We sell monitors to offices and home workers, and our buyers now ask for an OLED screen that suits people of different heights at one desk. We need a 27-inch desktop monitor on a stand that lifts and tilts, 40,000 a year.

1. It uses the panel we have contracted: 600 x 342 x 2.5 mm, 1.2 kg, 20 V and 50 W, with a timing board of 100 x 36 x 5 mm on its back, centred 85 mm above the middle. All of its face stays visible, with at most 7 mm of edge round it.
2. The screen moves up and down by at least 100 mm and tilts at least 3 degrees forward and 18 back. It stays where it is left.
3. One hand sets it without holding the base. Lifting or lowering takes no more than 35 N.
4. The stand covers at most 220 mm of desk in width and 200 in depth. The monitor stays upright on a 10 degree slope in every setting.
5. A careless 60 N at the screen's top edge, at the end of any movement and with the base held, does no damage.
6. Sockets: one HDMI, two DisplayPort, three USB-C, two USB-A. All are reached from behind with the monitor standing, and the leads run tidily through the stand.
7. Power comes from our 20 V adapter with its 5.5 x 2.5 mm plug: 80 W in use, at most 0.5 W in standby.
8. No fan, in rooms up to 35 °C. Built-in speakers, an on/off control and a menu control.
9. The screen part is at most 40 mm thick, and the whole weighs at most 7.5 kg.
10. Screen and stand ship apart. The user joins and parts them without tools.
11. Works cost without panel and circuit boards: 60 euros at most.

We assemble and test ourselves. Suppliers nearby do machining, welding, laser cutting, pressing, casting, moulding, extrusion, springs, rubber, glass, heat treatment, grinding, plating, painting, circuit boards and harnesses.

## Design

Sizes are in mm. Masses and balance points are my estimates until parts can be weighed.

**1. What the hand and the weight do**
- I allow 4.1 kg for the head and 6.9 kg for the whole. With neck and carriage, 45 N moves up and down.
- The head's centre of mass lies about 26 in front of the tilt axis: 40 N x 0.026 m = 1.05 N m.
- The top edge is 183 above the axis, so the careless hand makes 60 N x 0.183 m = 11 N m.
- The supply carries 80 W / 20 V = 4 A.

**2. Staying upright on a small footprint**
- The base is 219 x 199, with feet 9 from its edges. Fully raised, the centre of mass is about 88 behind the front feet and 256 up, so it tips forward at atan(88/256) = 19 degrees.
- A push at the top edge tips it at 68 N x 88/531 = 11.3 N forward, and at about 12 N backward. This limits the tilt friction. On a base of 200 x 181 it would tip forward at 66 N x 71/531 = 8.8 N, too close to the 5 to 7 N that tilting takes.
- An aluminium base would weigh some 0.8 kg less and bring 11.3 N down to about 10. I choose die-cast zinc, with a 4 thick top on ribs.

**3. A column that lets the leads through**
- The column is 144 wide and only 16 thick, with an opening of 48 x 103 through it. It leans back 3 degrees.
- An extrusion would need its opening milled and its round ends added. An aluminium die casting has opening, ribs and screw bosses in one piece, which serves the cost limit.
- An ABS cover closes the front.

**4. Carrying 45 N inside 11.5 mm**
- Between the column's floor and its cover there is 11.5. Constant-force strips would pull evenly, but coils that last are over 20 across and would thicken the column. A counterweight would add 4.6 kg and break the mass limit.
- One standard gas spring, 10 in diameter, fits beside the opening. It gives 41 to 49 N over the stroke. The remaining 4 N is less than the 13 N or more of friction I expect, so the height should hold.
- The spring is damped, so the carriage doesn't shoot up when the head is taken off.
- The carriage runs in two steel rails on four acetal pads, 130 apart in height. The head's overhang gives 40 N x 107/130 = 33 N on each pair. The pads have only 0.1 of play on the carriage, so they can't cock, and the rails are greased.
- Travel is 110, between rubber buffers.

**5. Tilt that holds but doesn't tip the monitor**
- Friction alone would need about 1.6 N m to hold 1.05 N m safely. Tilting back would then take (1.6 + 1.05)/0.183 = 14.5 N, and the monitor tips at 12 N.
- So two torsion springs carry most of the head's moment, and friction holds the rest, at most about 0.3 N m.
- On each side five disc springs press an ear of the neck arm between two bronze washers with 550 N. Four greased faces give 4 x 0.12 x 550 N x 4.7 mm = 1.2 N m. Disc springs in series lose little force as the washers wear.
- The heads of two M2.5 screws run in arcs of the ears and stop the tilt at 5 degrees forward and 22 back.

**6. Joining head and stand without tools or rattle**
- A parallel tongue needs clearance. With 0.1 over its 14 of depth, the top edge would rattle by 183 x 0.1/14 = 1.3.
- The steel tongue is therefore a wedge of 10 degrees a side in a tapered pocket of the die-cast mount. A sprung latch drops behind it and draws it home. A button under the neck lifts the latch by 3.9.
- The price is precision: an error in the wedge's height moves its seat 1/(2 tan 10°) = 2.8 times as far. The tongue's lower edges are ground to 0.03.

**7. A narrow edge round the glass**
- The panel is taped to a 1 thick galvanised backplate with beads 3 high. This plate is the head's skeleton, so the plastic skin carries no weight.
- Screws from outside would show or widen the edge. Instead a rim frame inside the cover carries 14 barbs, and the rear cover snaps over them. The head is 611 x 353, which leaves 5.5 round the panel.

**8. Nine sockets in a thin head**
- Sockets along the lower edge would have to be found by feel. Upright ones on a flat main board face straight back: the board's top is 13.1 behind the screen's front, and 15 high sockets bring their mouths to 28.1.
- About 60 stays free between them and the column at the worst tilt.
- A pitch of 14 keeps the row short, but locking DisplayPort plugs sit tight side by side.

**9. Losing 80 W without a fan**
- Front and back have 2 x 0.611 x 0.353 = 0.43 m². At 10 W/m²K, 80 W warms them by about 19 K.
- Graphite on the panel and the steel backplate spread the heat. About 730 holes of 1.5 lie over the scaler chip and its heat sink.
- The main board has a 5 A fuse beside the supply socket. In standby it must also switch off panel, hub and sound. The circuits for this are still to be drawn, and the model doesn't have them.

**10. Spending on tools, not on minutes**
At 40,000 a year, each 40,000 euros of tooling adds 1 euro in the first year, so shaped parts come from dies and moulds.

**Making**
- Zinc castings: base, painted; latch, nickel plated. Ribs replace thick sections.
- Aluminium castings: column and mount, with draft, then drilled and tapped in jigs.
- Mouldings: rear cover and rim frame in flame-retardant PC-ABS; column cover, neck shell, lid and keys in ABS; pads in acetal. Even walls, draft, cored bosses.
- Pressings: backplate, shield, rails, washers, carriage, neck arm, tongue. One thickness each, with reliefs at the bends. Arm and tongue need cold-forming S355MC strip, the carriage soft-annealed C45, because their bends are tight.
- Hinge shafts: cold headed, thread rolled, hardened, flats ground.
- Heat sink: sawn from an extrusion.
- Tilt and latch springs: coiled from wire.
- Buffers, tapes, port plate: die-cut from self-adhesive sheet.
- Bought: panel, speakers, sockets, fuse, switches, gas spring, disc springs, feet, fasteners. Every pan-head screw in the head is M3 x 6.

**Assembly**
1. Clinch standoffs and studs into the backplate; screw on the rim frame.
2. Fit mount, latch with spring, main board, key board and speakers.
3. Centre the panel with a jig and tape it in, plug in the harnesses, screw on the shield.
4. Snap on the rear cover, drive its two screws, and stick the port plate over them.
5. Join tongue and neck arm with washers, stop screws, shafts, tilt springs, disc springs and nuts; set the friction.
6. Put pads, gas spring and rails on the carriage, lay it between the buffers in the column, and screw down the rails.
7. Fit the column cover, hinge, neck shell and lid, then base and feet.
8. Latch the head on; test movement and sockets.

**Check against the brief**
1. Panel: met, as a jig centres it for taping. All 600 x 342 is visible and the edge is 5.5. Without the jig, all the play on one side (1.1 to the frame, 0.5 to the cover) would make it 7.1.
2. Travel: met, 110. Tilt: met, 5 forward and 22 back; the stand's sag of about 1.4 degrees leaves some 20.6 back. Holding: to be tested, with the gas spring's force at both ends of a tolerance that is still to be set.
3. One hand: missed at a side edge, where 17 N up or 34 N down tips the monitor sideways (17 x 405.5 and 34 x 204.5 against 68 x 100.5), and where the hand also presses the pads sideways against the rails with 2 x 305/130 = 4.7 times its force. So the user guide is to send the hand to within 70 of the middle, where 35 N up doesn't tip the monitor (35 x 170.5 against 68 x 100.5). Whether that will do is still to be asked of the buyer. Near the middle: to be tested while the rails are greased, and missed once they are dry. I expect up to 31 N to lower, but about 46 N if the grease dries out. Still to be worked out, and not in the model, are pads and rails that stay within 35 N even without grease and yet hold the height, to be measured dry and with the hand 70 off the middle. Tilting takes 5 to 7 N forward against 11.3 N for tipping, and up to (1.2 + 0.3)/0.183 = 8.2 N back against about 12 N.
4. Footprint: met, 219 x 199. With the screen low and fully back, its lower edge reaches about 1 beyond the base. Slope: met by estimate, 19 degrees forward and 20 back.
5. Careless hand: to be tested. Each stop screw takes 11 N m / (2 x 9 mm) = 610 N, so the M2.5 screws, the 2 wide bridges beside the arcs in the neck arm and the carriage's bends are the places to watch. Their stresses must be worked out before release, in the bends with the overhang's 40 N x 0.107 m = 4.3 N m added.
6. Sockets: number and kinds met. They face the column, so the screen is tilted fully back to plug in, which opens the gap to about 120. The 144 wide column hides most or all of the row, so reaching every socket from behind isn't shown; it is to be tried by hand, with two locking DisplayPort plugs side by side. Whether stiff leads fit the 60 left at full forward tilt is to be tested. Leads through the stand: met.
7. Supply: to be tested, with 4 A through the socket and a 5 A fuse in a warm housing. Standby: missed until the main board can switch off panel, hub and sound; then the 0.5 W is to be measured.
8. No fan, speakers, controls: met. Temperature at 35 °C: to be tested.
9. Thickness: met, 33 over the latch button. Mass: not shown yet, as my estimate of 6.9 kg is only 8% under 7.5 kg; the parts must be weighed.
10. Joining and parting without tools: provided for by latch and button, but not shown over all tolerances. The latch can run on by 1.6, which takes up 0.1 of wedge height; the tolerance of the mount's cast pocket must be set to suit and isn't in the model yet.
11. Cost: not costed; suppliers' prices and our assembly time must be added up against the 60 euros before release. The castings, the single standard gas spring and the snapped cover serve it; grinding the tongue works against it.

Two more weak spots: the shield is open along its long sides, and the video lanes of one link may differ in length. Both need an interference and signal test.

design.py (build123d, millimetres) builds the pieces and their assembly, and ends with product, the parts list, where each made piece names the folder of its shop programs. Its other words: bodies: what moves as one, the first standing still; joins: how the copies of a body hold; joints: a tree, each at 0 in the pose drawn; after: joints that move first; holds_by: the pair that keeps a setting, or hand, or load; stops: copies that meet at the end of a range; springs: their two ends; cables: drawn only; order: each copy with the way it comes from, and how far; show: about six seconds of the product at work; comes_out: pulls right out; yearly: how many are made in a year; spec: the ratings, loads, sizes and flows of such a product; tolerances: datums, sizes and fits that matter, by piece. Part 1 of 2:

FILE: design.py
"""27-inch OLED monitor on a lifting, tilting stand."""
from math import asin, atan2, cos, degrees, hypot, radians, sin, tan

from build123d import *


# Base
BASE_W, BASE_D, BASE_TOP, BASE_T, BASE_R, BASE_WALL = 219, 199, 7.5, 6.5, 6, 4
BASE_CELLS = (6, 4)  # ribbed underside
FOOT_D, FOOT_H, FOOT_IN = 10, 3, 9
FEET = [(s * (BASE_W / 2 - FOOT_IN), y) for s in (-1, 1) for y in (FOOT_IN, BASE_D - FOOT_IN)]

# Column: y up along it from the centre of its lower round, z towards the screen
COLUMN_W, COLUMN_T, COLUMN_L, COLUMN_WALL, LEAN = 144, 16, 353, 2.5, 3
COLUMN_Y, COLUMN_Z = 35, 14
COLUMN_EDGE, COLUMN_INSIDE, COLUMN_COVER_T = 1, 69, 2
OPENING_W, OPENING_L, OPENING_Y, OPENING_RISE = 48, 103, 129.5, 6
ROOT_SCREWS, ROOT_THREAD, ROOT_DRILL = (-54, -18, 18, 54), 11, 13
M3_DRILL, TAP_END, DRILL_END = 2.5, -5.25, -6  # the screws in the column end at -4.5

# Lift
HEIGHT, LIFT_UP, LIFT_DOWN = 289, 42, 68
STEEL, RAIL_Z, RAIL_X, RAIL_W, RAIL_L, RAIL_Y = 2.5, 1, 55.5, 13.3, 276, 191
SCREW_X, RAIL_PITCH = 64.5, 128
RAIL_SCREWS = [(x, RAIL_Y + y) for x in (-SCREW_X, SCREW_X) for y in (-RAIL_PITCH, RAIL_PITCH)]
COVER_SCREWS = [(x, y) for y in (25, RAIL_Y, 345) for x in (-SCREW_X, SCREW_X)]
COVER_BOSS, COVER_WELL, COVER_HOLE, COVER_FLOAT = 8.4, 6.2, 3.6, 0.6
CARRIAGE_HALF, SHOULDER, CARRIAGE_FOOT, FORK_HALF, FORK_TOP = 54.5, -10, -167, 28, -35
CARRIAGE_T = 3
CARRIAGE_Z = RAIL_Z + (STEEL - CARRIAGE_T) / 2  # centred on the rails
PAD_L, PAD_WEB, PAD_T, PAD_GRIP, PAD_YS = 14, 3.2, 6.3, 4, (-23, -153)
PAD_FIT, PAD_PLAY = 0.1, 0.3  # close on the carriage, so that it can't cock on the rail; the rails get PTFE grease
PAD_X = RAIL_X - 0.15 - PAD_WEB / 2
BLADE_H, BLADE_L, BLADE_R, BLADE_SCREWS, BLADE_SCREW_Z = 12.6, 41, 4.5, (17, 35), -1.5
BLADE_SLOT_X, BLADE_SLOT_W = 45, 6
GAS_X, GAS_D, GAS_L, ROD_D, ROD_L = 32.5, 10, 140, 3, 155  # a 3/10 gas spring beside the cable opening, rod down
EYE_D, EYE_HOLE, EYE_T, EYE_L, UPPER_EYE, LOWER_EYE = 8, 4.2, 1.5, 10, -28, 15  # on the carriage, and on the column
ANCHOR_D, ANCHOR_L, ANCHOR_THREAD = 4, 2, 3  # a shoulder screw, tight in the carriage, on which the upper eye is free to rock
BUFFER_W, BUFFER_H, BUFFER_T, BUFFER_X = 7, 9, 6, 50.5
COLUMN_BOSSES = [(x, y, RAIL_Z + STEEL * (y != RAIL_Y)) for x, y in COVER_SCREWS] + [(x, y, RAIL_Z) for x, y in RAIL_SCREWS]
LOWER_STOP, UPPER_STOP = HEIGHT - LIFT_DOWN + CARRIAGE_FOOT, HEIGHT + LIFT_UP + SHOULDER
BUFFERS = [(x, y) for y in (LOWER_STOP, UPPER_STOP + BUFFER_T) for x in (-BUFFER_X, BUFFER_X)]

# Neck and hinge: origin on the tilt axis, y towards the screen
NECK_W, NECK_T, NECK_L, NECK_WALL, NECK_GAP = 120, 16, 81, 1.5, 1
TILT, TILT_FORWARD, TILT_BACK = 7.5, 5, 22  # as it stands, and its limits
CHANNEL_H, CHANNEL_R, EAR_R, RELIEF_R = NECK_T - 2 * NECK_WALL, 2, 6.3, 2
SHAFT_D, SHAFT_FLATS, SHAFT_L, SHAFT_THREAD, PIVOT_HOLE = 6, 5, 19, 10, 6.1  # plain where the ears bear
ARBOR_D, ARBOR_L, SHAFT_HEAD_D, SHAFT_HEAD_H = 7, 26, 10, 2  # the shaft's inner end carries the tilt spring
WASHER_D, WASHER_T, DISC_STACK = 12, 1, 3.45  # squeezed from 4.75 to 550 N: four greased faces give 1.2 N m
ARM_HALF, ARM_L, ARM_WEB, ARM_HOLE = 44, 70, 18, 4.2
TONGUE_HALF, TONGUE_TOP, TONGUE_WEB, TONGUE_END = ARM_HALF - STEEL - WASHER_T, 9.3, 11.5, 25.5  # along its sloping web
TAPER = 10  # a side, of the tongue and its pocket, and of the latch's wedge
WEDGE_BAND = 0.03  # the tongue's lower edges are ground from its web, so that it seats within the latch's reach
STOP_D, STOP_HOLE, STOP_PLAY, STOP_RADIUS = 4.5, 2.6, 0.2, 9  # the head of an M2.5 cap screw ends the tilt
STOP_ANGLE = 180 - (TILT_BACK - TILT_FORWARD) / 2
NECK_PEGS = [(x, -44) for x in (-25, 25)]
PILOT, NECK_SCREWS = 2.3, [(x, y) for x in (-53, 53) for y in (-55, -20)]
WIRE, WIND_R, WIND_PITCH, WIND_TURNS, WIND_X, LEG_OVER = 1.8, 4.7, 2, 10, 23.5, 5

# Head: origin in the middle of the screen, y up, z towards the rear
HEAD_W, HEAD_H, RIM, BULGE, CORNER, EDGE, WALL = 611, 353, 22, 8, 5, 3, 2.2
AXIS_Y, AXIS_Z = -6.5, 34
VENT_D, VENT_PITCH, VENT_ROW, VENT_COLUMNS, VENT_ROWS, VENT_TOP = 1.5, 3.5, 2.9, 41, 18, -58
VENT_FLAT = Plane(Pos(0, -109, 26.5) * Rot(2.4, 0, 0))  # the back is flat under the vents
ISLAND_W, ISLAND_H, ISLAND_Y, ISLAND_Z, ISLAND_LIP, PLATE_T = 139, 35.5, -132.5, 28.5, 1.6, 1
PLATE_Z = ISLAND_Z - PLATE_T - 0.4
PORT_PITCH, PORT_Y, SOCKET_H = 14, -135.5, 15
PORTS = ["HDMI", "DisplayPort", "DisplayPort", "DC", "USB-C", "USB-C", "USB-C", "USB-A", "USB-A"]
PORT_XS = [(k - len(PORTS) // 2) * PORT_PITCH for k in range(len(PORTS))]
# Mouth width, height and corner radius, and shell wall: HDMI type A, DisplayPort, 5.5 x 2.5 barrel, USB Type-C, USB Standard-A
MOUTHS = {"HDMI": (4.55, 14, 0.8, 0.5), "DisplayPort": (4.8, 16.1, 0.5, 0.4), "DC": (5.8, 5.8, 2.8, 1.5),
          "USB-C": (2.56, 8.34, 1.2, 0.3), "USB-A": (5.12, 12.5, 0.3, 0.3)}
KEY_X, POWER_Y, JOYSTICK_Y, KEY_HOLE = -291.5, -144.5, -124, 12.8
PINHOLES, PINHOLE_D = [(-37.5, 138.5), (37.5, 138.5)], 1.3
BUTTON_W, BUTTON_H, BUTTON_Y, BUTTON_Z = 62, 7, -16, 33

# Inside the head
PANEL_W, PANEL_H, PANEL_T, TAPE_T = 600, 342, 2.5, 1
TAPE_W, TAPE_L, TAPE_XS = 18, 320, (-260, -105, 105, 260)
TCON_W, TCON_H, TCON_Y = 100, 36, 85
BACK_W, BACK_H, BACK_T, BACK_Z = 601, 343, 1, PANEL_T + TAPE_T
BEAD_W, BEAD_H, MOUNT_X = 12, 3, 75
BEADS = [(x, 148, 150, 0) for x in (-170, 0, 170)]  # x, y, length, angle
BEADS += [(s * x, y, length, 90) for s in (-1, 1) for x, y, length in ((MOUNT_X, 45, 170), (135, 10, 190), (220, 10, 190))]
FRAME_W, FRAME_H, FRAME_WALL, LEDGE_W, LEDGE_T = 605.4, 347.4, 1.5, 14, 3
LEDGE_Z, FRAME_BOSS_H, FRAME_FLOAT = BACK_Z + BACK_T, 9, 1  # tall bosses keep the screws' tips 5 from the panel
FRAME_SCREWS = [(x, y) for x in (-285, -115, 115, 285) for y in (-166, 166)] + [(-295, 0), (295, 0)]
CATCH_W, CATCH_OUT, CATCH_POCKET = 12, 1.3, 1.6  # from the frame's edge; the barbs bite 0.8
SIDE_CATCH_W, SIDE_CATCH_X, SIDE_CATCH_Y, SIDE_CATCH_Z = 6, 294, 20, 10.5
STANDOFF_H, WELL_FLOOR = 8, 1.5
BOARD_Z, BOARD_T = BACK_Z + STANDOFF_H, 1.6
BOARD_TOP = BOARD_Z + BOARD_T
MAIN_W, MAIN_H, MAIN_Y = 196, 106, -106
MAIN_SCREWS, ISLAND_SCREWS = [(-21, -153), (21, -153)], [(-64, ISLAND_Y), (64, ISLAND_Y)]
SHIELD_SCREWS = [(x, y) for x in (-91, 91) for y in (-110, -62)]
SHIELD_HALF, SHIELD_FOOT, SHIELD_L, SHIELD_Y, SHIELD_H, SHIELD_T, SHIELD_R = 84, 97, 62, -86, 10.3, 0.5, 1
SHIELD_VENT_D, SHIELD_VENTS = 4, (6, 7, 25, 7)
SCALER_W, SCALER_H, SCALER_AT = 20, 1.6, (-20, -86)
FUSE_L, FUSE_W, FUSE_AT = 10.1, 3, (-14, -123)  # between the DC socket and the shield
SINK_W, SINK_L, SINK_H, SINK_BASE, SINK_FIN, SINK_FINS = 56, 46, 7.5, 1.8, 1.2, 12
KEY_BOARD_W, KEY_BOARD_H, KEY_BOARD_AT = 34, 46, (-282, -134)
KEY_SCREWS = [(-278, -151), (-278, -117)]
SWITCH_H, STEM_D, STEM_H, KEY_TRAVEL = 3.5, 3.5, 4, 0.25
SPEAKER_W, SPEAKER_H, SPEAKER_T, SPEAKER_X, SPEAKER_Y, SPEAKER_EAR = 100, 40, 14, 175, -138, 55
SPEAKER_SCREWS = [(x + e, SPEAKER_Y) for x in (-SPEAKER_X, SPEAKER_X) for e in (-SPEAKER_EAR, SPEAKER_EAR)]
SOUND_SLOTS = [(s * SPEAKER_X + 6 * k, 13.5) for s in (-1, 1) for k in range(-7, 8)]
SOUND_SLOT = (2.5, 8)
MOUNT_Z, MOUNT_T, MOUNT_TOP, MOUNT_RIB_TOP, POCKET_HALF = LEDGE_Z + BEAD_H, 2.5, 20, 18, 52
MOUNT_STUDS = [(x, y) for x in (-MOUNT_X, MOUNT_X) for y in (-25, 96)]
STUD_D, STUD_L = 4, 10
POSTS = [(s * x, y) for x, y in ((17, 17.5), (38, -18.5)) for s in (-1, 1)]  # they guide and stop the latch
POST_D, POST_THREAD, POST_DRILL = 6, 8, 9
LATCH_T, LATCH_Z, LATCH_TOP, BOLT_HALF = 2.5, MOUNT_TOP + 0.2, 26, 10
LATCH_BITE, LATCH_TRAVEL, LATCH_RESERVE = 3.4, 3.9, 1.6  # the wedge can run on by its reserve, to take up 0.3 of tolerance and wear
LATCH_BACK = LATCH_Z + LATCH_T
LATCH_SPRING_D, LATCH_SPRING_WIRE, LATCH_SPRING_L = 5.6, 0.5, 16
BOARD_SCREWS = MAIN_SCREWS + KEY_SCREWS + SPEAKER_SCREWS
STANDOFFS = BOARD_SCREWS + ISLAND_SCREWS + SHIELD_SCREWS
HARNESS_PLUGS = {"key": (-88, -144), "left speaker": (-88, -124), "right speaker": (88, -124), "panel power": (68, -60), "panel video": (-66, -60)}
KEY_PLUG = (-270, -134)

# Where the column, the carriage, the neck and the head stand
COLUMN = Plane((0, COLUMN_Y, COLUMN_Z), x_dir=(-1, 0, 0), z_dir=(0, cos(radians(LEAN)), sin(radians(LEAN)))).location
CARRIAGE = COLUMN * Pos(0, HEIGHT, 0)
NECK = Pos(CARRIAGE.position + (0, NECK_L, 0))
HINGE = NECK * Rot(TILT, 0, 0)
TONGUE = HINGE * Rot(-TAPER, 0, 0)
HEAD = HINGE * Rot(90, 0, 0) * Pos(0, -AXIS_Y, -AXIS_Z)
ROOT_HOLES = [COLUMN.inverse() * Pos(x, COLUMN_Y, BASE_TOP) for x in ROOT_SCREWS]
ON_FLOOR = (Align.CENTER, Align.CENTER, Align.MIN)


def level(z):
    return Plane.XY.offset(z)


def round_rim(width, height, xs, ys):
    """Places on a rectangle's rim, each with its x pointing outward."""
    return [Location((x, s * height / 2), s * 90) for s in (-1, 1) for x in xs] + [Location((s * width / 2, y), 90 - s * 90) for s in (-1, 1) for y in ys]


def folded(points, thickness, radius):
    """The section of a sheet that is bent along this middle line."""
    with BuildSketch() as section:
        with BuildLine():
            FilletPolyline(*points, radius=radius + thickness / 2)
        trace(line_width=thickness)
    return section.sketch


def drafted(half, z0, z1, draft):
    """A long bar along y that is 2 x half wide at z0 and widens by the draft up to z1."""
    wide = half + abs(z1 - z0) * tan(radians(draft))
    with BuildPart() as bar:
        with BuildSketch(Plane.XZ):
            Polygon((-half, z0), (half, z0), (wide, z1), (-wide, z1), align=None)
        extrude(amount=2 * COLUMN_L, both=True)
    return bar.part


# ---------------------------------------------------------------- stand

def make_base():
    bottom, depth = BASE_TOP - BASE_T, BASE_T - BASE_WALL
    rib, margin, bar = 2, 5, 14
    with BuildPart() as base:
        with BuildSketch(level(bottom)), Locations((0, BASE_D / 2)):
            RectangleRounded(BASE_W, BASE_D, BASE_R)
        extrude(amount=BASE_T)
        fillet(base.edges().filter_by(Axis.Z, reverse=True), 3)
        pitch = (BASE_W - 2 * margin + rib) / BASE_CELLS[0]
        row = (BASE_D - margin - COLUMN_Y + rib / 2) / BASE_CELLS[1]
        ribs = [margin - rib / 2] + [COLUMN_Y + k * row for k in range(BASE_CELLS[1] + 1)]
        with BuildSketch(level(bottom)):
            for y0, y1 in zip(ribs, ribs[1:]):
                with Locations((0, (y0 + y1) / 2)), GridLocations(pitch, 0, BASE_CELLS[0], 1):
                    RectangleRounded(pitch - rib, y1 - y0 - rib, 2)
        extrude(amount=depth, taper=4, mode=Mode.SUBTRACT)
        fillet(base.edges().filter_by_position(Axis.Z, bottom + depth - 0.01, bottom + depth + 0.01), 1)
        with Locations(*[(x, y, FOOT_H) for x, y in FEET]):  # seats for the feet
            Cone(FOOT_D / 2 + 1, FOOT_D / 2 + 1.1, bottom + depth - FOOT_H, align=ON_FLOOR)
            Cone(FOOT_D / 2 + 0.4, FOOT_D / 2 + 0.2, FOOT_H, align=(Align.CENTER, Align.CENTER, Align.MAX), mode=Mode.SUBTRACT)
        with Locations(*[(x, COLUMN_Y, bottom) for x in ROOT_SCREWS]):  # countersunk bosses
            Cone(bar / 2, bar / 2 + 0.3, depth, align=ON_FLOOR)
            Cone(5.6, 2.75, 2.85, align=ON_FLOOR, mode=Mode.SUBTRACT)
            Cone(2.9, 2.7, BASE_T, align=ON_FLOOR, mode=Mode.SUBTRACT)
    return base.part


def column_profile(inset):
    """The column seen from its side, fully rounded at both ends."""
    with BuildSketch(Plane.YZ) as profile, Locations((COLUMN_L / 2, 0)):
        SlotCenterToCenter(COLUMN_L, COLUMN_T - 2 * inset)
    return profile.sketch


def opening(z, margin):
    """The cable opening at this depth of the column: its lower end rises towards the screen."""
    rise = OPENING_RISE * (z / COLUMN_T + 0.5)
    with BuildSketch(level(z)) as section, Locations((0, OPENING_Y + rise / 2)):
        SlotOverall(OPENING_L - rise + 2 * margin, OPENING_W + 2 * margin, rotation=90)
    return section.sketch


def column_casting():
    half, floor = COLUMN_T / 2, COLUMN_WALL - COLUMN_T / 2
    with BuildPart() as column:
        extrude(column_profile(0), amount=COLUMN_W, both=True)
        add(drafted(COLUMN_W / 2 - 0.4, -half, half, 1.5), mode=Mode.INTERSECT)
        sides = column.faces().sort_by(Axis.X)
        fillet(sides[0].edges() + sides[-1].edges(), COLUMN_EDGE)
        split(bisect_by=Plane(ROOT_HOLES[0]))
        with BuildPart(mode=Mode.SUBTRACT) as room:  # open to the front
            with BuildSketch(Plane.YZ):
                with BuildLine():
                    arc = RadiusArc((COLUMN_L, floor), (COLUMN_L - floor, 0), floor)
                    Polyline(arc @ 1, (COLUMN_L + COLUMN_T, 0), (COLUMN_L + COLUMN_T, half), (-2.6, half), (-2, floor), arc @ 0)
                make_face()
            extrude(amount=COLUMN_W, both=True)
            add(drafted(COLUMN_INSIDE, floor, half, 2.5), mode=Mode.INTERSECT)
            fillet(room.edges().filter_by(Axis.Y).group_by(Axis.Z)[0], 1)
        loft([opening(floor, COLUMN_WALL + 0.3), opening(half, COLUMN_WALL - 0.3)], ruled=True)
        fillet(column.edges(Select.LAST).group_by(Axis.Z)[0], 0.8)
        loft([opening(-half, 0), opening(half, -0.4)], ruled=True, mode=Mode.SUBTRACT)
        fillet(column.faces().sort_by(Axis.Z)[0].inner_wires()[0].edges(), COLUMN_EDGE)
        for x, y, top in COLUMN_BOSSES:  # screw bosses, tied to the walls
            with Locations((x, y, floor)):
                Cone(3.3, 2.9, top - floor, align=ON_FLOOR)
            with BuildSketch(level(floor)), Locations((x + (3.2 if x > 0 else -3.2), y)):
                Rectangle(6, 3)
            extrude(amount=top - floor, taper=2.5)
        with Locations((GAS_X, LOWER_EYE, floor)):  # a peg for the gas spring's lower eye
            Cone(3.3, 3, -EYE_T / 2 - floor, align=ON_FLOOR)
            Cone(EYE_HOLE / 2 + 0.15, EYE_HOLE / 2 - 0.15, EYE_T - floor, align=ON_FLOOR)
        stops = ((LOWER_STOP - BUFFER_T - 1.5, 180), (UPPER_STOP + BUFFER_T + 1.5, 0))
        with BuildSketch(level(floor)):  # gusseted ribs behind the buffers
            with Locations(*[Location((x, y), angle) for x in (-BUFFER_X, BUFFER_X) for y, angle in stops]):
                RectangleRounded(BUFFER_W + 3, 3, 1)
                RectangleRounded(3, 11, 1, align=(Align.CENTER, Align.MIN))
        extrude(amount=BUFFER_H, taper=2.5)
        with BuildSketch(level(floor)), Locations(*[(x, 3.5) for x in ROOT_SCREWS]):  # bosses for the base screws
            RectangleRounded(10, 16, 2)
        extrude(amount=10, taper=2.5)
    return column.part


def make_column():
    with BuildPart() as column:
        add(column_casting())
        for x, y, top in COLUMN_BOSSES:  # tapped M3
            with Locations((x, y, top)):
                Hole(1.5, top - TAP_END)
                Hole(M3_DRILL / 2, top - DRILL_END)
        with Locations(*ROOT_HOLES):  # tapped M5
            Cylinder(2.5, ROOT_THREAD, align=ON_FLOOR, mode=Mode.SUBTRACT)
            Cylinder(2.1, ROOT_DRILL, align=ON_FLOOR, mode=Mode.SUBTRACT)
    return column.part


def cover_screw_seats(z, width):
    """Round at the lowest two screws, which place the cover; slots above take up its shrinkage and heat."""
    with BuildSketch(level(z)) as seats:
        with Locations(*COVER_SCREWS[:2]):
            Circle(width / 2)
        with Locations(*COVER_SCREWS[2:]):
            SlotCenterToCenter(2 * COVER_FLOAT, width, rotation=90)
    return seats.sketch


def make_column_cover():
    half, seat = COLUMN_T / 2, RAIL_Z + STEEL
    inside = half - COLUMN_COVER_T
    with BuildPart() as cover:
        extrude(column_profile(0), amount=COLUMN_W, both=True)
        extrude(column_profile(COLUMN_COVER_T), amount=COLUMN_W, both=True, mode=Mode.SUBTRACT)
        with BuildSketch(level(0.2)), Locations((0, -0.3)):
            Rectangle(2 * COLUMN_INSIDE + 0.2, COLUMN_L + COLUMN_T, align=(Align.CENTER, Align.MIN))
        extrude(amount=COLUMN_T, taper=0.6, mode=Mode.INTERSECT)
        extrude(cover_screw_seats(seat, COVER_BOSS), amount=inside - seat, taper=-2)
        with Locations((GAS_X, LOWER_EYE, EYE_T / 2 + 0.2)):  # keeps the gas spring's eye on its peg
            Cone(3.6, 3.7, inside - EYE_T / 2 - 0.2, align=ON_FLOOR)
            Cone(2.5, 2.4, inside - EYE_T / 2 - 0.2, align=ON_FLOOR, mode=Mode.SUBTRACT)
        for z, width in ((seat, COVER_HOLE), (seat + COLUMN_COVER_T, COVER_WELL)):
            extrude(cover_screw_seats(z, width), amount=half - z, mode=Mode.SUBTRACT)
        extrude(opening(inside, COLUMN_WALL), amount=COLUMN_COVER_T, mode=Mode.SUBTRACT)
        with BuildSketch(level(inside)), Locations((0, HEIGHT + (LIFT_UP - LIFT_DOWN) / 2)), GridLocations(2 * BLADE_SLOT_X, 0, 2, 1):
            SlotCenterToCenter(LIFT_UP + LIFT_DOWN + BLADE_H + 2, BLADE_SLOT_W, rotation=90)
        extrude(amount=COLUMN_COVER_T, mode=Mode.SUBTRACT)
    return cover.part

def make_rail():
    with BuildPart() as rail:
        with BuildSketch():
            with Locations((RAIL_X + RAIL_W / 2 - SCREW_X, 0)):
                RectangleRounded(RAIL_W, RAIL_L, 2)
            with GridLocations(0, RAIL_PITCH, 1, 3):
                Circle(1.6, mode=Mode.SUBTRACT)
        extrude(amount=STEEL)
    return rail.part

def carriage_plate():
    """The flat of the carriage between its two bends: a fork that passes either side of the cable opening and the gas spring."""
    root, notch, wide = ARM_HALF - BLADE_R, PAD_X - PAD_WEB / 2, GAS_X + GAS_D / 2 + 1
    side = [(0, CARRIAGE_FOOT), (CARRIAGE_HALF, CARRIAGE_FOOT), (CARRIAGE_HALF, SHOULDER), (root - 1.5, SHOULDER),
            (root - 1.5, -BLADE_H / 2), (root, -BLADE_H / 2), (root, BLADE_H / 2), (0, BLADE_H / 2)]
    with BuildSketch() as plate:
        Polygon(*side, align=None)
        fillet(plate.vertices().filter_by_position(Axis.X, root - 2, root - 1), 1.4)
        with Locations(*[(notch, y) for y in PAD_YS]):
            Rectangle(10, PAD_L + 0.3, align=(Align.MIN, Align.CENTER), mode=Mode.SUBTRACT)
        mirror(about=Plane.YZ)
        with Locations((-FORK_HALF, FORK_TOP)):
            RectangleRounded(FORK_HALF + wide, -CARRIAGE_FOOT, 3, align=(Align.MIN, Align.MAX), mode=Mode.SUBTRACT)
        with Locations((GAS_X, UPPER_EYE)):
            Circle(ANCHOR_THREAD / 2, mode=Mode.SUBTRACT)
    return plate.sketch


def blade_outline():
    """A blade of the carriage seen from the side (up, forward): it runs level out of the leaning column."""
    start, half, slope = CARRIAGE_Z + CARRIAGE_T + BLADE_R, BLADE_H / 2, tan(radians(LEAN))
    drop = BLADE_L * slope
    with BuildSketch() as blade:
        Polygon((-half, 0), (half, 0), (half - 0.4, start), (half - drop, BLADE_L), (-half - drop, BLADE_L), (-half, start), align=None)
        with Locations(*[(BLADE_SCREW_Z - d * slope, d) for d in BLADE_SCREWS]):
            Circle(2.15, mode=Mode.SUBTRACT)
    return blade.sketch


def make_carriage():
    x, z = ARM_HALF + CARRIAGE_T / 2, CARRIAGE_Z + CARRIAGE_T / 2
    with BuildPart() as carriage:
        extrude(Plane.XZ * folded([(-x, BLADE_L), (-x, z), (x, z), (x, BLADE_L)], CARRIAGE_T, BLADE_R), amount=BLADE_H, both=True)
        extrude(Plane.YZ * blade_outline(), amount=COLUMN_W, both=True, mode=Mode.INTERSECT)
        extrude(level(CARRIAGE_Z) * carriage_plate(), amount=CARRIAGE_T, dir=(0, 0, 1))
    return carriage.part


def make_slide_pad():  # an H: one groove sits on the carriage, the other runs on the rail
    with BuildPart() as pad:
        for side, gap in ((Plane.YZ, STEEL + PAD_PLAY), (-Plane.YZ, CARRIAGE_T + PAD_FIT)):
            with BuildSketch(side):
                Rectangle(PAD_L, PAD_T)
            extrude(amount=PAD_WEB / 2 + PAD_GRIP, taper=1)
            with BuildSketch(side.offset(PAD_WEB / 2)):
                Rectangle(2 * PAD_L, gap)
            extrude(amount=PAD_GRIP, taper=-0.5, mode=Mode.SUBTRACT)
    return pad.part


def eyed(diameter, length):
    """A round body along y behind a flat eye."""
    with BuildPart() as body:
        with BuildSketch():
            Circle(EYE_D / 2)
            Rectangle(EYE_D, EYE_L, align=(Align.CENTER, Align.MIN))
            Circle(EYE_HOLE / 2, mode=Mode.SUBTRACT)
        extrude(amount=EYE_T / 2, both=True)
        with BuildSketch(Plane.XZ.offset(-EYE_L)):
            Circle(diameter / 2)
        extrude(amount=-length)
    return body.part


def make_lift_spring():  # the gas spring's cylinder
    with BuildPart() as cylinder:
        add(eyed(GAS_D, GAS_L))
        with BuildSketch(Plane.XZ.offset(-EYE_L - 3)):
            Circle(ROD_D / 2 + 0.05)
        extrude(amount=-GAS_L, mode=Mode.SUBTRACT)
    return cylinder.part


def make_lift_spring_rod():
    return eyed(ROD_D, ROD_L - EYE_L)


def make_buffer():
    with BuildPart() as buffer:
        with BuildSketch():
            RectangleRounded(BUFFER_W, BUFFER_H, 0.5)
        extrude(amount=BUFFER_T)
    return buffer.part


# ---------------------------------------------------------------- neck and hinge

FLANGE_TOP = CHANNEL_H / 2 - STEEL - CHANNEL_R
RELIEF = FLANGE_TOP - 0.2  # the floor of the notch between an ear and its web
TONGUE_FLANGE_TOP = TONGUE_TOP - STEEL - CHANNEL_R


def channel(half, y0, y1):
    """A steel channel along y, open below."""
    x, z = half - STEEL / 2, (CHANNEL_H - STEEL) / 2
    section = folded([(-x, -CHANNEL_H / 2), (-x, z), (x, z), (x, -CHANNEL_H / 2)], STEEL, CHANNEL_R)
    with BuildPart() as bar:
        extrude(Plane.XZ.offset(-y0) * section, amount=y1 - y0, dir=(0, 1, 0))
    return bar.part


def polar(radius, angle):
    return radius * cos(radians(angle)), radius * sin(radians(angle))


def arm_flange():
    """A flange of the neck arm: its ear has the pivot hole and the arc that limits the tilt."""
    low, slack = -CHANNEL_H / 2, degrees(STOP_PLAY / STOP_RADIUS)
    with BuildSketch() as flange:
        Polygon((-ARM_L, low), (-ARM_WEB, low), (0, -EAR_R), (0, EAR_R), (-ARM_WEB + 6, EAR_R), (-ARM_WEB + STEEL, RELIEF),
                (-ARM_WEB + 1, RELIEF), (-ARM_WEB, FLANGE_TOP), (-ARM_L, FLANGE_TOP), align=None)
        fillet(flange.vertices().filter_by_position(Axis.Y, RELIEF - 0.1, RELIEF + 0.1), RELIEF_R)
        Circle(EAR_R)
        Circle(PIVOT_HOLE / 2, mode=Mode.SUBTRACT)
        arc = Edge.make_circle(STOP_RADIUS, start_angle=STOP_ANGLE - TILT_FORWARD + slack, end_angle=STOP_ANGLE + TILT_BACK - slack)
        SlotArc(arc, STOP_D + 2 * STOP_PLAY, mode=Mode.SUBTRACT)
    return flange.sketch


def make_neck_arm():
    with BuildPart() as arm:
        add(channel(ARM_HALF, -ARM_L, -ARM_WEB))
        for x in (-ARM_HALF, ARM_HALF - STEEL):
            extrude(Plane.YZ.offset(x) * arm_flange(), amount=STEEL, dir=(1, 0, 0))
        with Locations(*NECK_PEGS):
            Hole(2.1)
        with Locations(Plane.YZ), Locations(*[(d - NECK_L, BLADE_SCREW_Z) for d in BLADE_SCREWS]):
            Hole(ARM_HOLE / 2)
    return arm.part


def double_d(play):
    """The hinge shaft's section, its flats across x."""
    with BuildSketch() as section:
        Circle((SHAFT_D + play) / 2)
        Rectangle(SHAFT_FLATS + play, 2 * SHAFT_D, mode=Mode.INTERSECT)
    return section.sketch


def wedge_edge(y):
    return TONGUE_TOP - (TONGUE_TOP / tan(radians(TAPER)) - y) * tan(radians(2 * TAPER))


def tongue_flange(stock=0):
    """A flange of the tongue: keyed ear, tail for the stop screw, and the lower edge that makes a wedge with the web."""
    top, knee = TONGUE_FLANGE_TOP, TONGUE_WEB + 2
    edge = [(y, wedge_edge(y) - stock) for y in (knee + 4 * stock, TONGUE_END)]
    with BuildSketch() as flange:
        with BuildLine():
            CenterArc((0, 0), EAR_R, 0, 360)
            CenterArc(polar(STOP_RADIUS, STOP_ANGLE + TAPER), 4.1, 0, 360)
        make_hull()
        Polygon((0, -EAR_R), *edge, (TONGUE_END, top), (TONGUE_WEB, top), (TONGUE_WEB - 1, top - 0.2), (0, top - 0.2), align=None)
        fillet(flange.vertices().filter_by(lambda v: 4 < v.X < TONGUE_WEB and abs(v.Y - top + 0.2) < 0.01), RELIEF_R)
        fillet(flange.vertices().group_by(Axis.X)[-1].sort_by(Axis.Y)[0], 1)
        add(double_d(PIVOT_HOLE - SHAFT_D), mode=Mode.SUBTRACT)
    return flange.sketch


def make_tongue():  # wedges into the head
    with BuildPart() as tongue:
        with Locations((0, 0, TONGUE_FLANGE_TOP - FLANGE_TOP)):
            add(channel(TONGUE_HALF, TONGUE_WEB, TONGUE_END))
        with Locations((0, 0, TONGUE_FLANGE_TOP)):
            Box(NECK_W, 2 * AXIS_Z, CHANNEL_H, align=ON_FLOOR, mode=Mode.INTERSECT)
        for x in (-TONGUE_HALF, TONGUE_HALF - STEEL):
            extrude(Plane.YZ.offset(x) * tongue_flange(), amount=STEEL, dir=(1, 0, 0))
        with Locations(Plane.YZ), Locations(polar(STOP_RADIUS, STOP_ANGLE + TAPER)):
            Hole(STOP_HOLE / 2)
    return tongue.part


def ring(outer, bore, height):
    with BuildPart() as tube:
        Cylinder(outer / 2, height, align=ON_FLOOR)
        Hole(bore / 2)
    return tube.part


def make_friction_washer():  # keyed on the shaft, so that only the arm's ear slips
    with BuildPart() as washer:
        with BuildSketch():
            Circle(WASHER_D / 2)
            add(double_d(PIVOT_HOLE - SHAFT_D), rotation=90, mode=Mode.SUBTRACT)
        extrude(amount=WASHER_T)
    return washer.part


def make_hinge_shaft():  # z = 0 is the shoulder that bears inside the tongue's ear; M6 at the tip
    with BuildPart() as shaft:
        with Locations((0, 0, -ARBOR_L - SHAFT_HEAD_H)):
            Cylinder(SHAFT_HEAD_D / 2, SHAFT_HEAD_H, align=ON_FLOOR)
            Cylinder(ARBOR_D / 2, SHAFT_HEAD_H + ARBOR_L, align=ON_FLOOR)
        with BuildSketch():
            add(double_d(0), rotation=90)
        extrude(amount=SHAFT_L)
    return shaft.part


# How far the tilt spring's legs dip: one passes under the edge of the arm's web, the other bears with its tip under the tongue's
WIND_OUT, TONGUE_LEG = WIND_R + WIRE / 2, TONGUE_WEB + LEG_OVER
ARM_DIP = degrees(asin(WIND_OUT / hypot(ARM_WEB, CHANNEL_H / 2 - STEEL)) - atan2(CHANNEL_H / 2 - STEEL, ARM_WEB))
TONGUE_DIP = TAPER + degrees(atan2(WIND_OUT, TONGUE_LEG) - asin((TONGUE_TOP - STEEL) / hypot(WIND_OUT, TONGUE_LEG)))
WIND_ANGLE = 360 * WIND_TURNS + ARM_DIP + TONGUE_DIP - TILT


def tilt_spring_path():
    with BuildLine() as path:
        coil = Helix(WIND_PITCH, WIND_PITCH * WIND_ANGLE / 360, WIND_R)
        Line(coil @ 0 - Vector(0, ARM_WEB + LEG_OVER), coil @ 0)
        Line(coil @ 1, coil @ 1 + Vector(polar(TONGUE_LEG, WIND_ANGLE + 90)))
    return path.wire()


def make_tilt_spring():
    path = tilt_spring_path()
    with BuildPart() as spring:
        with Locations((0, 0, -WIRE / 2 - 0.1)):
            add(ring(2 * WIND_R + WIRE + 0.02, 2 * WIND_R - WIRE - 0.02, WIND_PITCH * WIND_ANGLE / 360 + WIRE + 0.2))
        for leg in path.edges().filter_by(GeomType.LINE):
            with BuildSketch(Plane(leg @ 0, z_dir=leg % 0)):
                Circle(WIRE / 2)
            extrude(amount=leg.length)
    return spring.part


def neck_profile(inset):
    """The neck seen from its side: round about the tilt axis, cut to the column's lean at the rear."""
    half, rear, slope = NECK_T / 2 - inset, COLUMN_T / 2 + NECK_GAP - NECK_L, tan(radians(LEAN))
    with BuildSketch(Plane.YZ) as profile:
        Polygon((rear + half * slope, -half), (0, -half), (0, half), (rear - half * slope, half), align=None)
        Circle(half)
    return profile.sketch


def make_neck_shell():
    half, inside = NECK_T / 2, CHANNEL_H / 2
    with BuildPart() as shell:
        extrude(neck_profile(0), amount=NECK_W, both=True)
        add(drafted(NECK_W / 2 - 0.3, half, -half, 1), mode=Mode.INTERSECT)
        sides = shell.faces().sort_by(Axis.X)
        fillet((sides[0].edges() + sides[-1].edges()).filter_by(lambda e: e.center().Y > COLUMN_T - NECK_L), 0.6)
        with BuildPart(mode=Mode.SUBTRACT):  # open below
            with BuildSketch(Plane.YZ):
                Polygon((-NECK_L, inside), (-NECK_L, -half), (half + 1, -half), (half + 1, 0), (0, 0), (0, inside), align=None)
                Circle(inside)
            extrude(amount=NECK_W, both=True)
            add(drafted(NECK_W / 2 - 0.3 - NECK_WALL, half, -half, 1), mode=Mode.INTERSECT)
        with BuildSketch(level(-1)), Locations((0, 1)):  # window for the tongue
            Rectangle(2 * ARM_HALF + 2, NECK_T, align=(Align.CENTER, Align.MIN))
        extrude(amount=NECK_T, taper=-1, mode=Mode.SUBTRACT)
        with Locations(*[(x, y, inside - STEEL) for x, y in NECK_PEGS]):
            Cone(1.95, 2, STEEL, align=ON_FLOOR)
            Cylinder(1, STEEL, align=ON_FLOOR, mode=Mode.SUBTRACT)
        with Locations(*[(x, y, -inside + 2.5) for x, y in NECK_SCREWS]):
            Cone(2.6, 2.75, CHANNEL_H - 2.5, align=ON_FLOOR)
            Cone(PILOT / 2 + 0.05, PILOT / 2 - 0.07, CHANNEL_H - 2.5, align=ON_FLOOR, mode=Mode.SUBTRACT)
    return shell.part


def make_neck_lid():
    length = NECK_L - COLUMN_T / 2 - NECK_GAP - 0.6
    with BuildPart() as lid:
        with BuildSketch(level(-NECK_T / 2)):
            Rectangle(NECK_W - 2 * NECK_WALL - 0.5, length, align=(Align.CENTER, Align.MAX))
        extrude(amount=NECK_WALL)
        with Locations(*[(x, y, -NECK_T / 2) for x, y in NECK_SCREWS]):
            Cone(4.5, 4.4, NECK_WALL + 2.5, align=ON_FLOOR)
            Cylinder(3, 2.5, align=ON_FLOOR, mode=Mode.SUBTRACT)
            Cylinder(1.6, NECK_T, mode=Mode.SUBTRACT)
    return lid.part


# ---------------------------------------------------------------- head

CATCHES = round_rim(FRAME_W, FRAME_H, (-260, -145, -50, 50, 145, 260), ())
LOWER_CATCHES, UPPER_CATCHES = CATCHES[:6], CATCHES[6:]
SIDE_CATCHES = [Location((x, SIDE_CATCH_Y), 90) for x in (-SIDE_CATCH_X, SIDE_CATCH_X)]
FRAME_SEATS = round_rim(FRAME_W, FRAME_H, (-275, -75, 75, 275), (-70, 70))
VENTS = [((k - (VENT_COLUMNS - 1 - row % 2) / 2) * VENT_PITCH, VENT_TOP - row * VENT_ROW) for row in range(VENT_ROWS) for k in range(VENT_COLUMNS - row % 2)]


def pillow(inset):
    """The head's body: a drafted rim under a back that bulges from four straight edges."""
    poles = [[(i * (HEAD_W / 2 + 0.5), j * (HEAD_H / 2 + 0.5), RIM - inset + 4 * BULGE * (i == j == 0)) for j in (-1, 0, 1)] for i in (-1, 0, 1)]
    with BuildPart() as body:
        with BuildSketch():
            RectangleRounded(HEAD_W - 2 * inset, HEAD_H - 2 * inset, CORNER - inset)
        extrude(amount=RIM + 2 * BULGE, taper=1)
        extrude(Face.make_bezier_surface(poles), amount=3 * BULGE, dir=(0, 0, 1), mode=Mode.SUBTRACT)
        fillet(body.faces().sort_by(Axis.Z)[-1].edges(), EDGE - inset)
        with BuildSketch(VENT_FLAT.offset(-inset)):
            Rectangle(HEAD_W / 2, HEAD_H / 2, align=(Align.CENTER, Align.MIN))
        extrude(amount=1, taper=-75, mode=Mode.SUBTRACT)
    return body.part


def port_cutouts(room):
    with BuildSketch() as cutouts:
        for port, x in zip(PORTS, PORT_XS):
            w, h, r, wall = MOUTHS[port]
            with Locations((x, PORT_Y)):
                RectangleRounded(w + 2 * (wall + room), h + 2 * (wall + room), r + wall + room)
    return cutouts.sketch


def island(inset):
    """The raised oblong round the sockets, with its flanks at 20 degrees."""
    foot = RIM - 1 - 2 * inset
    spread = 2 * ((ISLAND_Z - foot) * tan(radians(20)) - inset)
    with BuildPart() as body:
        with BuildSketch(level(foot)), Locations((0, ISLAND_Y)):
            SlotOverall(ISLAND_W + spread, ISLAND_H + spread)
        extrude(amount=ISLAND_Z - 1.5 * inset - foot, taper=20)
    return body.part


def make_rear_cover():
    with BuildPart() as cover:
        add(pillow(0))
        add(island(0))
        fillet(cover.edges(Select.NEW), 2)
        with BuildSketch(level(PLATE_Z)), Locations((0, ISLAND_Y)):
            SlotOverall(ISLAND_W - 2 * ISLAND_LIP, ISLAND_H - 2 * ISLAND_LIP)
        extrude(amount=2, mode=Mode.SUBTRACT)
        fillet(cover.faces().filter_by(Plane.XY).sort_by(Axis.Z)[-1].outer_wire().edges(), 1)
        add([pillow(WALL), island(WALL)], mode=Mode.SUBTRACT)
        with BuildSketch(level(RIM - 1)):  # ribs that seat the frame, and a springy loop for its barb at each side
            with Locations(*FRAME_SEATS), Locations((-1, 0)):
                Rectangle(3.6, 1.4)
            with Locations(*SIDE_CATCHES), Locations((1, 0)):
                Rectangle(1.4, SIDE_CATCH_W + 6)
        extrude(amount=LEDGE_Z + LEDGE_T - RIM + 1, taper=0.5)
        with Locations(*SIDE_CATCHES), Locations((0, 0, SIDE_CATCH_Z - 0.1)):
            Box(2 * WALL, SIDE_CATCH_W + 2, LEDGE_T, align=ON_FLOOR, mode=Mode.SUBTRACT)
        for places, depth in ((UPPER_CATCHES, CATCH_POCKET), (LOWER_CATCHES, 2 * WALL)):  # blind pockets above, windows below
            with Locations(*places), Locations((0, 0, LEDGE_Z - 0.1)):
                Box(2 * depth, CATCH_W + 2, LEDGE_T, align=ON_FLOOR, mode=Mode.SUBTRACT)
        with Locations(*[(x, y, BOARD_TOP) for x, y in ISLAND_SCREWS]):  # screw wells under the port plate
            Cone(4.3, 4.55, PLATE_Z - 1 - BOARD_TOP, align=ON_FLOOR)
            Cylinder(1.7, WELL_FLOOR, align=ON_FLOOR, mode=Mode.SUBTRACT)
            with Locations((0, 0, WELL_FLOOR)):
                Cone(3.05, 3.3, PLATE_Z - BOARD_TOP - WELL_FLOOR, align=ON_FLOOR, mode=Mode.SUBTRACT)
        with BuildSketch(Plane.XZ.offset(FRAME_H / 2 - 1)):  # slots in the lower edge: for sound and air, and in line with the loops
            with Locations(*SOUND_SLOTS):
                RectangleRounded(*SOUND_SLOT, 1)
            with Locations(*[(x, SIDE_CATCH_Z + LEDGE_T / 2) for x in (-SIDE_CATCH_X, SIDE_CATCH_X)]):
                RectangleRounded(SIDE_CATCH_W + 3, LEDGE_T + 1, 0.5)
        extrude(amount=2 * WALL, mode=Mode.SUBTRACT)
        with BuildSketch(level(RIM - 4)):
            add(port_cutouts(0.7))
            with Locations((0, AXIS_Y)):
                RectangleRounded(NECK_W + 1.5, NECK_T - 0.6, 1)
            with Locations((0, AXIS_Y + BUTTON_Y - BUTTON_H / 2 - LATCH_RESERVE - 0.3)):
                RectangleRounded(BUTTON_W + 1, -BUTTON_Y + BUTTON_H / 2, 3, align=(Align.CENTER, Align.MIN))
            with Locations((KEY_X, POWER_Y), (KEY_X, JOYSTICK_Y)):
                Circle(KEY_HOLE / 2)
            with Locations(*PINHOLES):
                Circle(PINHOLE_D / 2)
        extrude(amount=2 * BULGE, mode=Mode.SUBTRACT)
        with Locations(*[(x, y, RIM) for x, y in VENTS]):
            Cylinder(VENT_D / 2, BULGE, align=ON_FLOOR, mode=Mode.SUBTRACT)
    return cover.part


def make_port_plate():
    with BuildPart() as plate:
        with BuildSketch():
            with Locations((0, ISLAND_Y)):
                SlotOverall(ISLAND_W - 2 * ISLAND_LIP - 0.5, ISLAND_H - 2 * ISLAND_LIP - 0.5)
            add(port_cutouts(0.4), mode=Mode.SUBTRACT)
        extrude(amount=PLATE_T)
    return plate.part


def make_rim_frame():
    with BuildPart() as frame:
        with BuildSketch(level(LEDGE_Z)) as outline:
            RectangleRounded(FRAME_W, FRAME_H, CORNER - WALL - 0.2)
        extrude(amount=LEDGE_T)
        extrude(outline.sketch, amount=-LEDGE_Z, taper=0.5)
        with BuildSketch(level(LEDGE_Z)):
            RectangleRounded(FRAME_W - 2 * FRAME_WALL - 0.2, FRAME_H - 2 * FRAME_WALL - 0.2, 1)
        extrude(amount=-LEDGE_Z, taper=-1, mode=Mode.SUBTRACT)
        with BuildSketch(level(LEDGE_Z)):
            RectangleRounded(FRAME_W - 2 * LEDGE_W, FRAME_H - 2 * LEDGE_W, 3)
        extrude(amount=LEDGE_T, mode=Mode.SUBTRACT)
        with Locations(*SIDE_CATCHES), Locations((0, 0, LEDGE_Z)):  # posts for the side barbs, with a window under each barb
            Box(WALL, SIDE_CATCH_W, SIDE_CATCH_Z - LEDGE_Z, align=(Align.MAX, Align.CENTER, Align.MIN))
            Box(CATCH_OUT + 0.1, SIDE_CATCH_W + 0.4, LEDGE_T, align=(Align.MIN, Align.CENTER, Align.MIN), mode=Mode.SUBTRACT)
        for places, width, z in ((CATCHES, CATCH_W, LEDGE_Z), (SIDE_CATCHES, SIDE_CATCH_W, SIDE_CATCH_Z)):
            with BuildSketch(*[Plane(place * Pos(0, 0, z) * Rot(90, 0, 0)) for place in places]):
                Polygon((-WALL, 0), (CATCH_OUT, 0), (CATCH_OUT, 0.8), (0, LEDGE_T), (-WALL, LEDGE_T), align=None)
            extrude(amount=width / 2, both=True)
        for width, height, mode in ((8.7, FRAME_BOSS_H, Mode.ADD), (3.7, FRAME_BOSS_H, Mode.SUBTRACT), (5.2, STANDOFF_H - BACK_T, Mode.SUBTRACT)):
            with BuildSketch(level(LEDGE_Z)), Locations(*[Location((x, y), degrees(atan2(y, x))) for x, y in FRAME_SCREWS]):
                SlotCenterToCenter(2 * FRAME_FLOAT, width)  # slots towards the middle take up shrinkage and heat
            extrude(amount=height, taper=1, mode=mode)
    return frame.part

def backplate_blank():
    with BuildSketch() as blank:
        RectangleRounded(BACK_W, BACK_H, 3)
        with Locations((0, TCON_Y)):
            RectangleRounded(TCON_W + 4, TCON_H + 4, 3, mode=Mode.SUBTRACT)
        with Locations(*STANDOFFS, *FRAME_SCREWS):
            Circle(2.1, mode=Mode.SUBTRACT)
        with Locations(*[(x, y + AXIS_Y) for x, y in MOUNT_STUDS]):
            Circle(STUD_D / 2, mode=Mode.SUBTRACT)
    return blank.sketch


def make_backplate():
    with BuildPart() as plate:
        extrude(backplate_blank(), amount=BACK_T)
        for z, mode in ((BACK_T, Mode.ADD), (0, Mode.SUBTRACT)):
            with BuildSketch(level(z)):
                for x, y, length, angle in BEADS:
                    with Locations((x, y)):
                        RectangleRounded(length + 2 * BEAD_H, BEAD_W + 2 * BEAD_H, 4 + BEAD_H, rotation=angle)
            extrude(amount=BEAD_H, taper=45, mode=mode)
        with Locations(*[(x, y + AXIS_Y) for x, y in MOUNT_STUDS]):  # M4 studs are clinched into the beads, and point away from the panel
            Hole(STUD_D / 2)
    return plate.part


def make_panel():  # with its graphite sheet and timing board
    with BuildPart() as panel:
        Box(PANEL_W, PANEL_H, PANEL_T, align=ON_FLOOR)
        with Locations((0, TCON_Y, PANEL_T)):
            Box(TCON_W, TCON_H, 5, align=ON_FLOOR)
    return panel.part


def pad(width, length, thickness):
    with BuildPart() as sheet:
        with BuildSketch():
            RectangleRounded(width, length, 1)
        extrude(amount=thickness)
    return sheet.part


def make_panel_tape():
    return pad(TAPE_W, TAPE_L, TAPE_T)


def pocket_half_height(z):
    return (TONGUE_TOP / sin(radians(TAPER)) - AXIS_Z + z) * tan(radians(TAPER))


CATCH_Z = AXIS_Z - TONGUE_WEB * cos(radians(TAPER)) - TONGUE_TOP * sin(radians(TAPER))  # the rear edge of the tongue's web
CATCH_Y = pocket_half_height(CATCH_Z)


def rib(start, end, top):
    """A drafted rib on the mount's plate."""
    with BuildPart() as wall:
        with BuildSketch(level(MOUNT_Z + MOUNT_T)):
            SlotCenterPoint((Vector(start) + Vector(end)) / 2, end, 3)
        extrude(amount=top - MOUNT_Z - MOUNT_T, taper=2)
    return wall.part


def mount_casting():
    """A tapered pocket for the tongue, on four ribbed arms that reach the backplate's beads."""
    plate, (low, high) = MOUNT_Z + MOUNT_T, MOUNT_STUDS[2:]
    lug = LATCH_TOP + LATCH_SPRING_L
    with BuildPart() as mount:
        with BuildSketch(level(MOUNT_Z)) as outline:
            Polygon((0, low[1] - 8), (MOUNT_X + 8, low[1] - 8), (MOUNT_X + 8, low[1] + 7), (62, 2), (62, 24),
                    (MOUNT_X + 8, high[1] - 7), (MOUNT_X + 8, high[1] + 8), (MOUNT_X - 8, high[1] + 8), (40, lug + 7), (0, lug + 7), align=None)
            fillet(outline.vertices().filter_by(lambda v: v.X > 0), 4)
            mirror(about=Plane.YZ)
        extrude(amount=MOUNT_T, taper=2)
        add([rib((TONGUE_HALF, 9), (MOUNT_X - 4, high[1] - 8), MOUNT_RIB_TOP), rib((POCKET_HALF, -8), (MOUNT_X - 7, low[1] + 5), MOUNT_RIB_TOP),
             rib((POSTS[1][0], 9), (POSTS[1][0], LATCH_TOP + 2), MOUNT_TOP), rib((POSTS[3][0], -9), POSTS[3], MOUNT_TOP)])
        with Locations(*[(x, y, plate) for x, y in POSTS[1::2]]):
            Cone(4.3, 4, MOUNT_TOP - plate, align=ON_FLOOR)
            with Locations((0, 0, MOUNT_TOP - plate)):
                Cone(POST_D / 2, POST_D / 2 - 0.08, LATCH_BACK - MOUNT_TOP, align=ON_FLOOR)
        mirror(about=Plane.YZ)
        with BuildSketch(level(plate)):
            RectangleRounded(2 * POCKET_HALF + 6, 2 * pocket_half_height(MOUNT_TOP) + 5.5, 3)
        extrude(amount=MOUNT_TOP - plate, taper=1.5)
        for z, half in ((MOUNT_Z, POCKET_HALF - 0.7), (MOUNT_TOP, POCKET_HALF)):
            with BuildSketch(level(z)):
                RectangleRounded(2 * half, 2 * pocket_half_height(z), 1)
        loft(ruled=True, mode=Mode.SUBTRACT)
        for side in (-1, 1):  # ramps that steer the tongue to the middle from 10 aside
            for z, inner, width in ((MOUNT_Z, TONGUE_HALF + 0.2, 3.8), (plate + 1, TONGUE_HALF + 0.4, 3.5), (MOUNT_TOP, POCKET_HALF - 1, 2.7)):
                with BuildSketch(level(z)), Locations((side * (POCKET_HALF + 1 + inner) / 2, -1.5)):
                    Rectangle(POCKET_HALF + 1 - inner, width)
            loft(ruled=True)
        with BuildSketch(level(plate)), Locations((0, lug - 0.22)):  # a forked seat for the latch spring
            RectangleRounded(12, 3.6, 1, align=(Align.CENTER, Align.MIN))
        extrude(amount=LATCH_BACK + 2 - plate, taper=1.5)
        with BuildSketch(level(LATCH_Z - 0.4)), Locations((0, lug + 2)):
            Rectangle(3.2, 6)
        extrude(amount=2 * LATCH_T, taper=-2, mode=Mode.SUBTRACT)
        floor = mount.faces().filter_by_position(Axis.Z, plate - 0.01, plate + 0.01).sort_by(SortBy.AREA)[-1]
        fillet(floor.inner_wires().edges(), 0.6)
        with Locations(*[(x, y, MOUNT_Z) for x, y in MOUNT_STUDS]):
            Cone(2.3, 2.45, MOUNT_T, align=ON_FLOOR, mode=Mode.SUBTRACT)
    return mount.part


def make_mount():
    with BuildPart() as mount:
        add(mount_casting())
        with Locations(*[(x, y, LATCH_BACK) for x, y in POSTS]):  # tapped M3
            Hole(1.5, POST_THREAD)
            Hole(M3_DRILL / 2, POST_DRILL)
    return mount.part


def bolt_face(y):
    return y, CATCH_Z + (CATCH_Y - y) * tan(radians(TAPER))


def make_latch():
    """A frame round the tongue: pushing its button up lifts the wedge that stands behind the tongue's web and draws it home."""
    tip, above, below, side = CATCH_Y - LATCH_BITE, CATCH_Y + LATCH_RESERVE + 0.5, BUTTON_Y + BUTTON_H / 2 + 1, POCKET_HALF + 5
    stroke, crest = LATCH_TRAVEL + LATCH_RESERVE, LATCH_BACK + 4.3
    with BuildPart() as latch:
        with BuildSketch(level(LATCH_Z)) as frame:
            Polygon((0, -21), (26, -21), (32, -28), (44, -28), (side, -16), (side, 13), (24, LATCH_TOP), (0, LATCH_TOP), align=None)
            fillet(frame.vertices().filter_by(lambda v: v.X > 0), 3)
            mirror(about=Plane.YZ)
            with Locations((0, (above + below) / 2)):
                RectangleRounded(2 * POCKET_HALF, above - below, 2, mode=Mode.SUBTRACT)
            with Locations(*[(x, y + LATCH_RESERVE - stroke / 2) for x, y in POSTS]):
                RectangleRounded(POST_D + 0.3, POST_D + stroke, 2.8, mode=Mode.SUBTRACT)
            with Locations((0, LATCH_TOP - 1)):  # runs through the spring
                Rectangle(2.6, LATCH_SPRING_L + 6, align=(Align.CENTER, Align.MIN))
        extrude(amount=LATCH_T)
        with BuildSketch(Plane.YZ):  # the wedge
            Polygon(bolt_face(above + 1), (above + 1, LATCH_BACK), (tip + 0.5, LATCH_BACK), (tip, LATCH_BACK - 0.5), bolt_face(tip), align=None)
        extrude(amount=BOLT_HALF, both=True)
        with BuildPart(mode=Mode.PRIVATE) as ramp:  # three ramps on which the tongue lifts it
            with BuildSketch(Plane.YZ):
                Polygon((tip + 0.5, LATCH_BACK), (tip + 12, LATCH_BACK), (tip + 6, crest), (tip + 4.8, crest), align=None)
            extrude(amount=BOLT_HALF, both=True)
            add(drafted(1.1, crest, LATCH_BACK, 2), mode=Mode.INTERSECT)
        with GridLocations(BOLT_HALF - 2, 0, 3, 1):
            add(ramp.part)
        with BuildSketch(level(LATCH_BACK)), Locations((0, BUTTON_Y)):
            RectangleRounded(BUTTON_W, BUTTON_H, 3)
        extrude(amount=BUTTON_Z - LATCH_BACK, taper=1)
        fillet(latch.faces().sort_by(Axis.Z)[-1].edges(), 1.5)
        with BuildSketch(level(LATCH_Z)), Locations((0, BUTTON_Y)):  # cored
            RectangleRounded(BUTTON_W - 3, BUTTON_H - 3, 1.5)
        extrude(amount=BUTTON_Z - LATCH_Z - 1.6, taper=2, mode=Mode.SUBTRACT)
    return latch.part


def make_latch_spring():
    return ring(LATCH_SPRING_D, LATCH_SPRING_D - 2 * LATCH_SPRING_WIRE, LATCH_SPRING_L)


def board(width, height, centre, holes):
    with BuildPart() as bare:
        with BuildSketch():
            with Locations(centre):
                RectangleRounded(width, height, 2)
            with Locations(*holes):
                Circle(1.6, mode=Mode.SUBTRACT)
        extrude(amount=BOARD_T)
    return bare.part


def make_main_board():
    return board(MAIN_W, MAIN_H, (0, MAIN_Y), MAIN_SCREWS + ISLAND_SCREWS + SHIELD_SCREWS)


def make_key_board():
    return board(KEY_BOARD_W, KEY_BOARD_H, KEY_BOARD_AT, KEY_SCREWS)


def make_socket(port):
    w, h, r, wall = MOUTHS[port]
    with BuildPart() as socket:
        with BuildSketch():
            RectangleRounded(w + 2 * wall, h + 2 * wall, r + wall)
        extrude(amount=SOCKET_H)
        with BuildSketch(level(SOCKET_H)):
            RectangleRounded(w, h, r)
            if port == "DC":
                Circle(1.25, mode=Mode.SUBTRACT)
            else:
                with Locations((-1.3 * (port == "USB-A"), 0)):
                    Rectangle(w / 3, h - 1.6, mode=Mode.SUBTRACT)
        extrude(amount=-9, mode=Mode.SUBTRACT)
    return socket.part
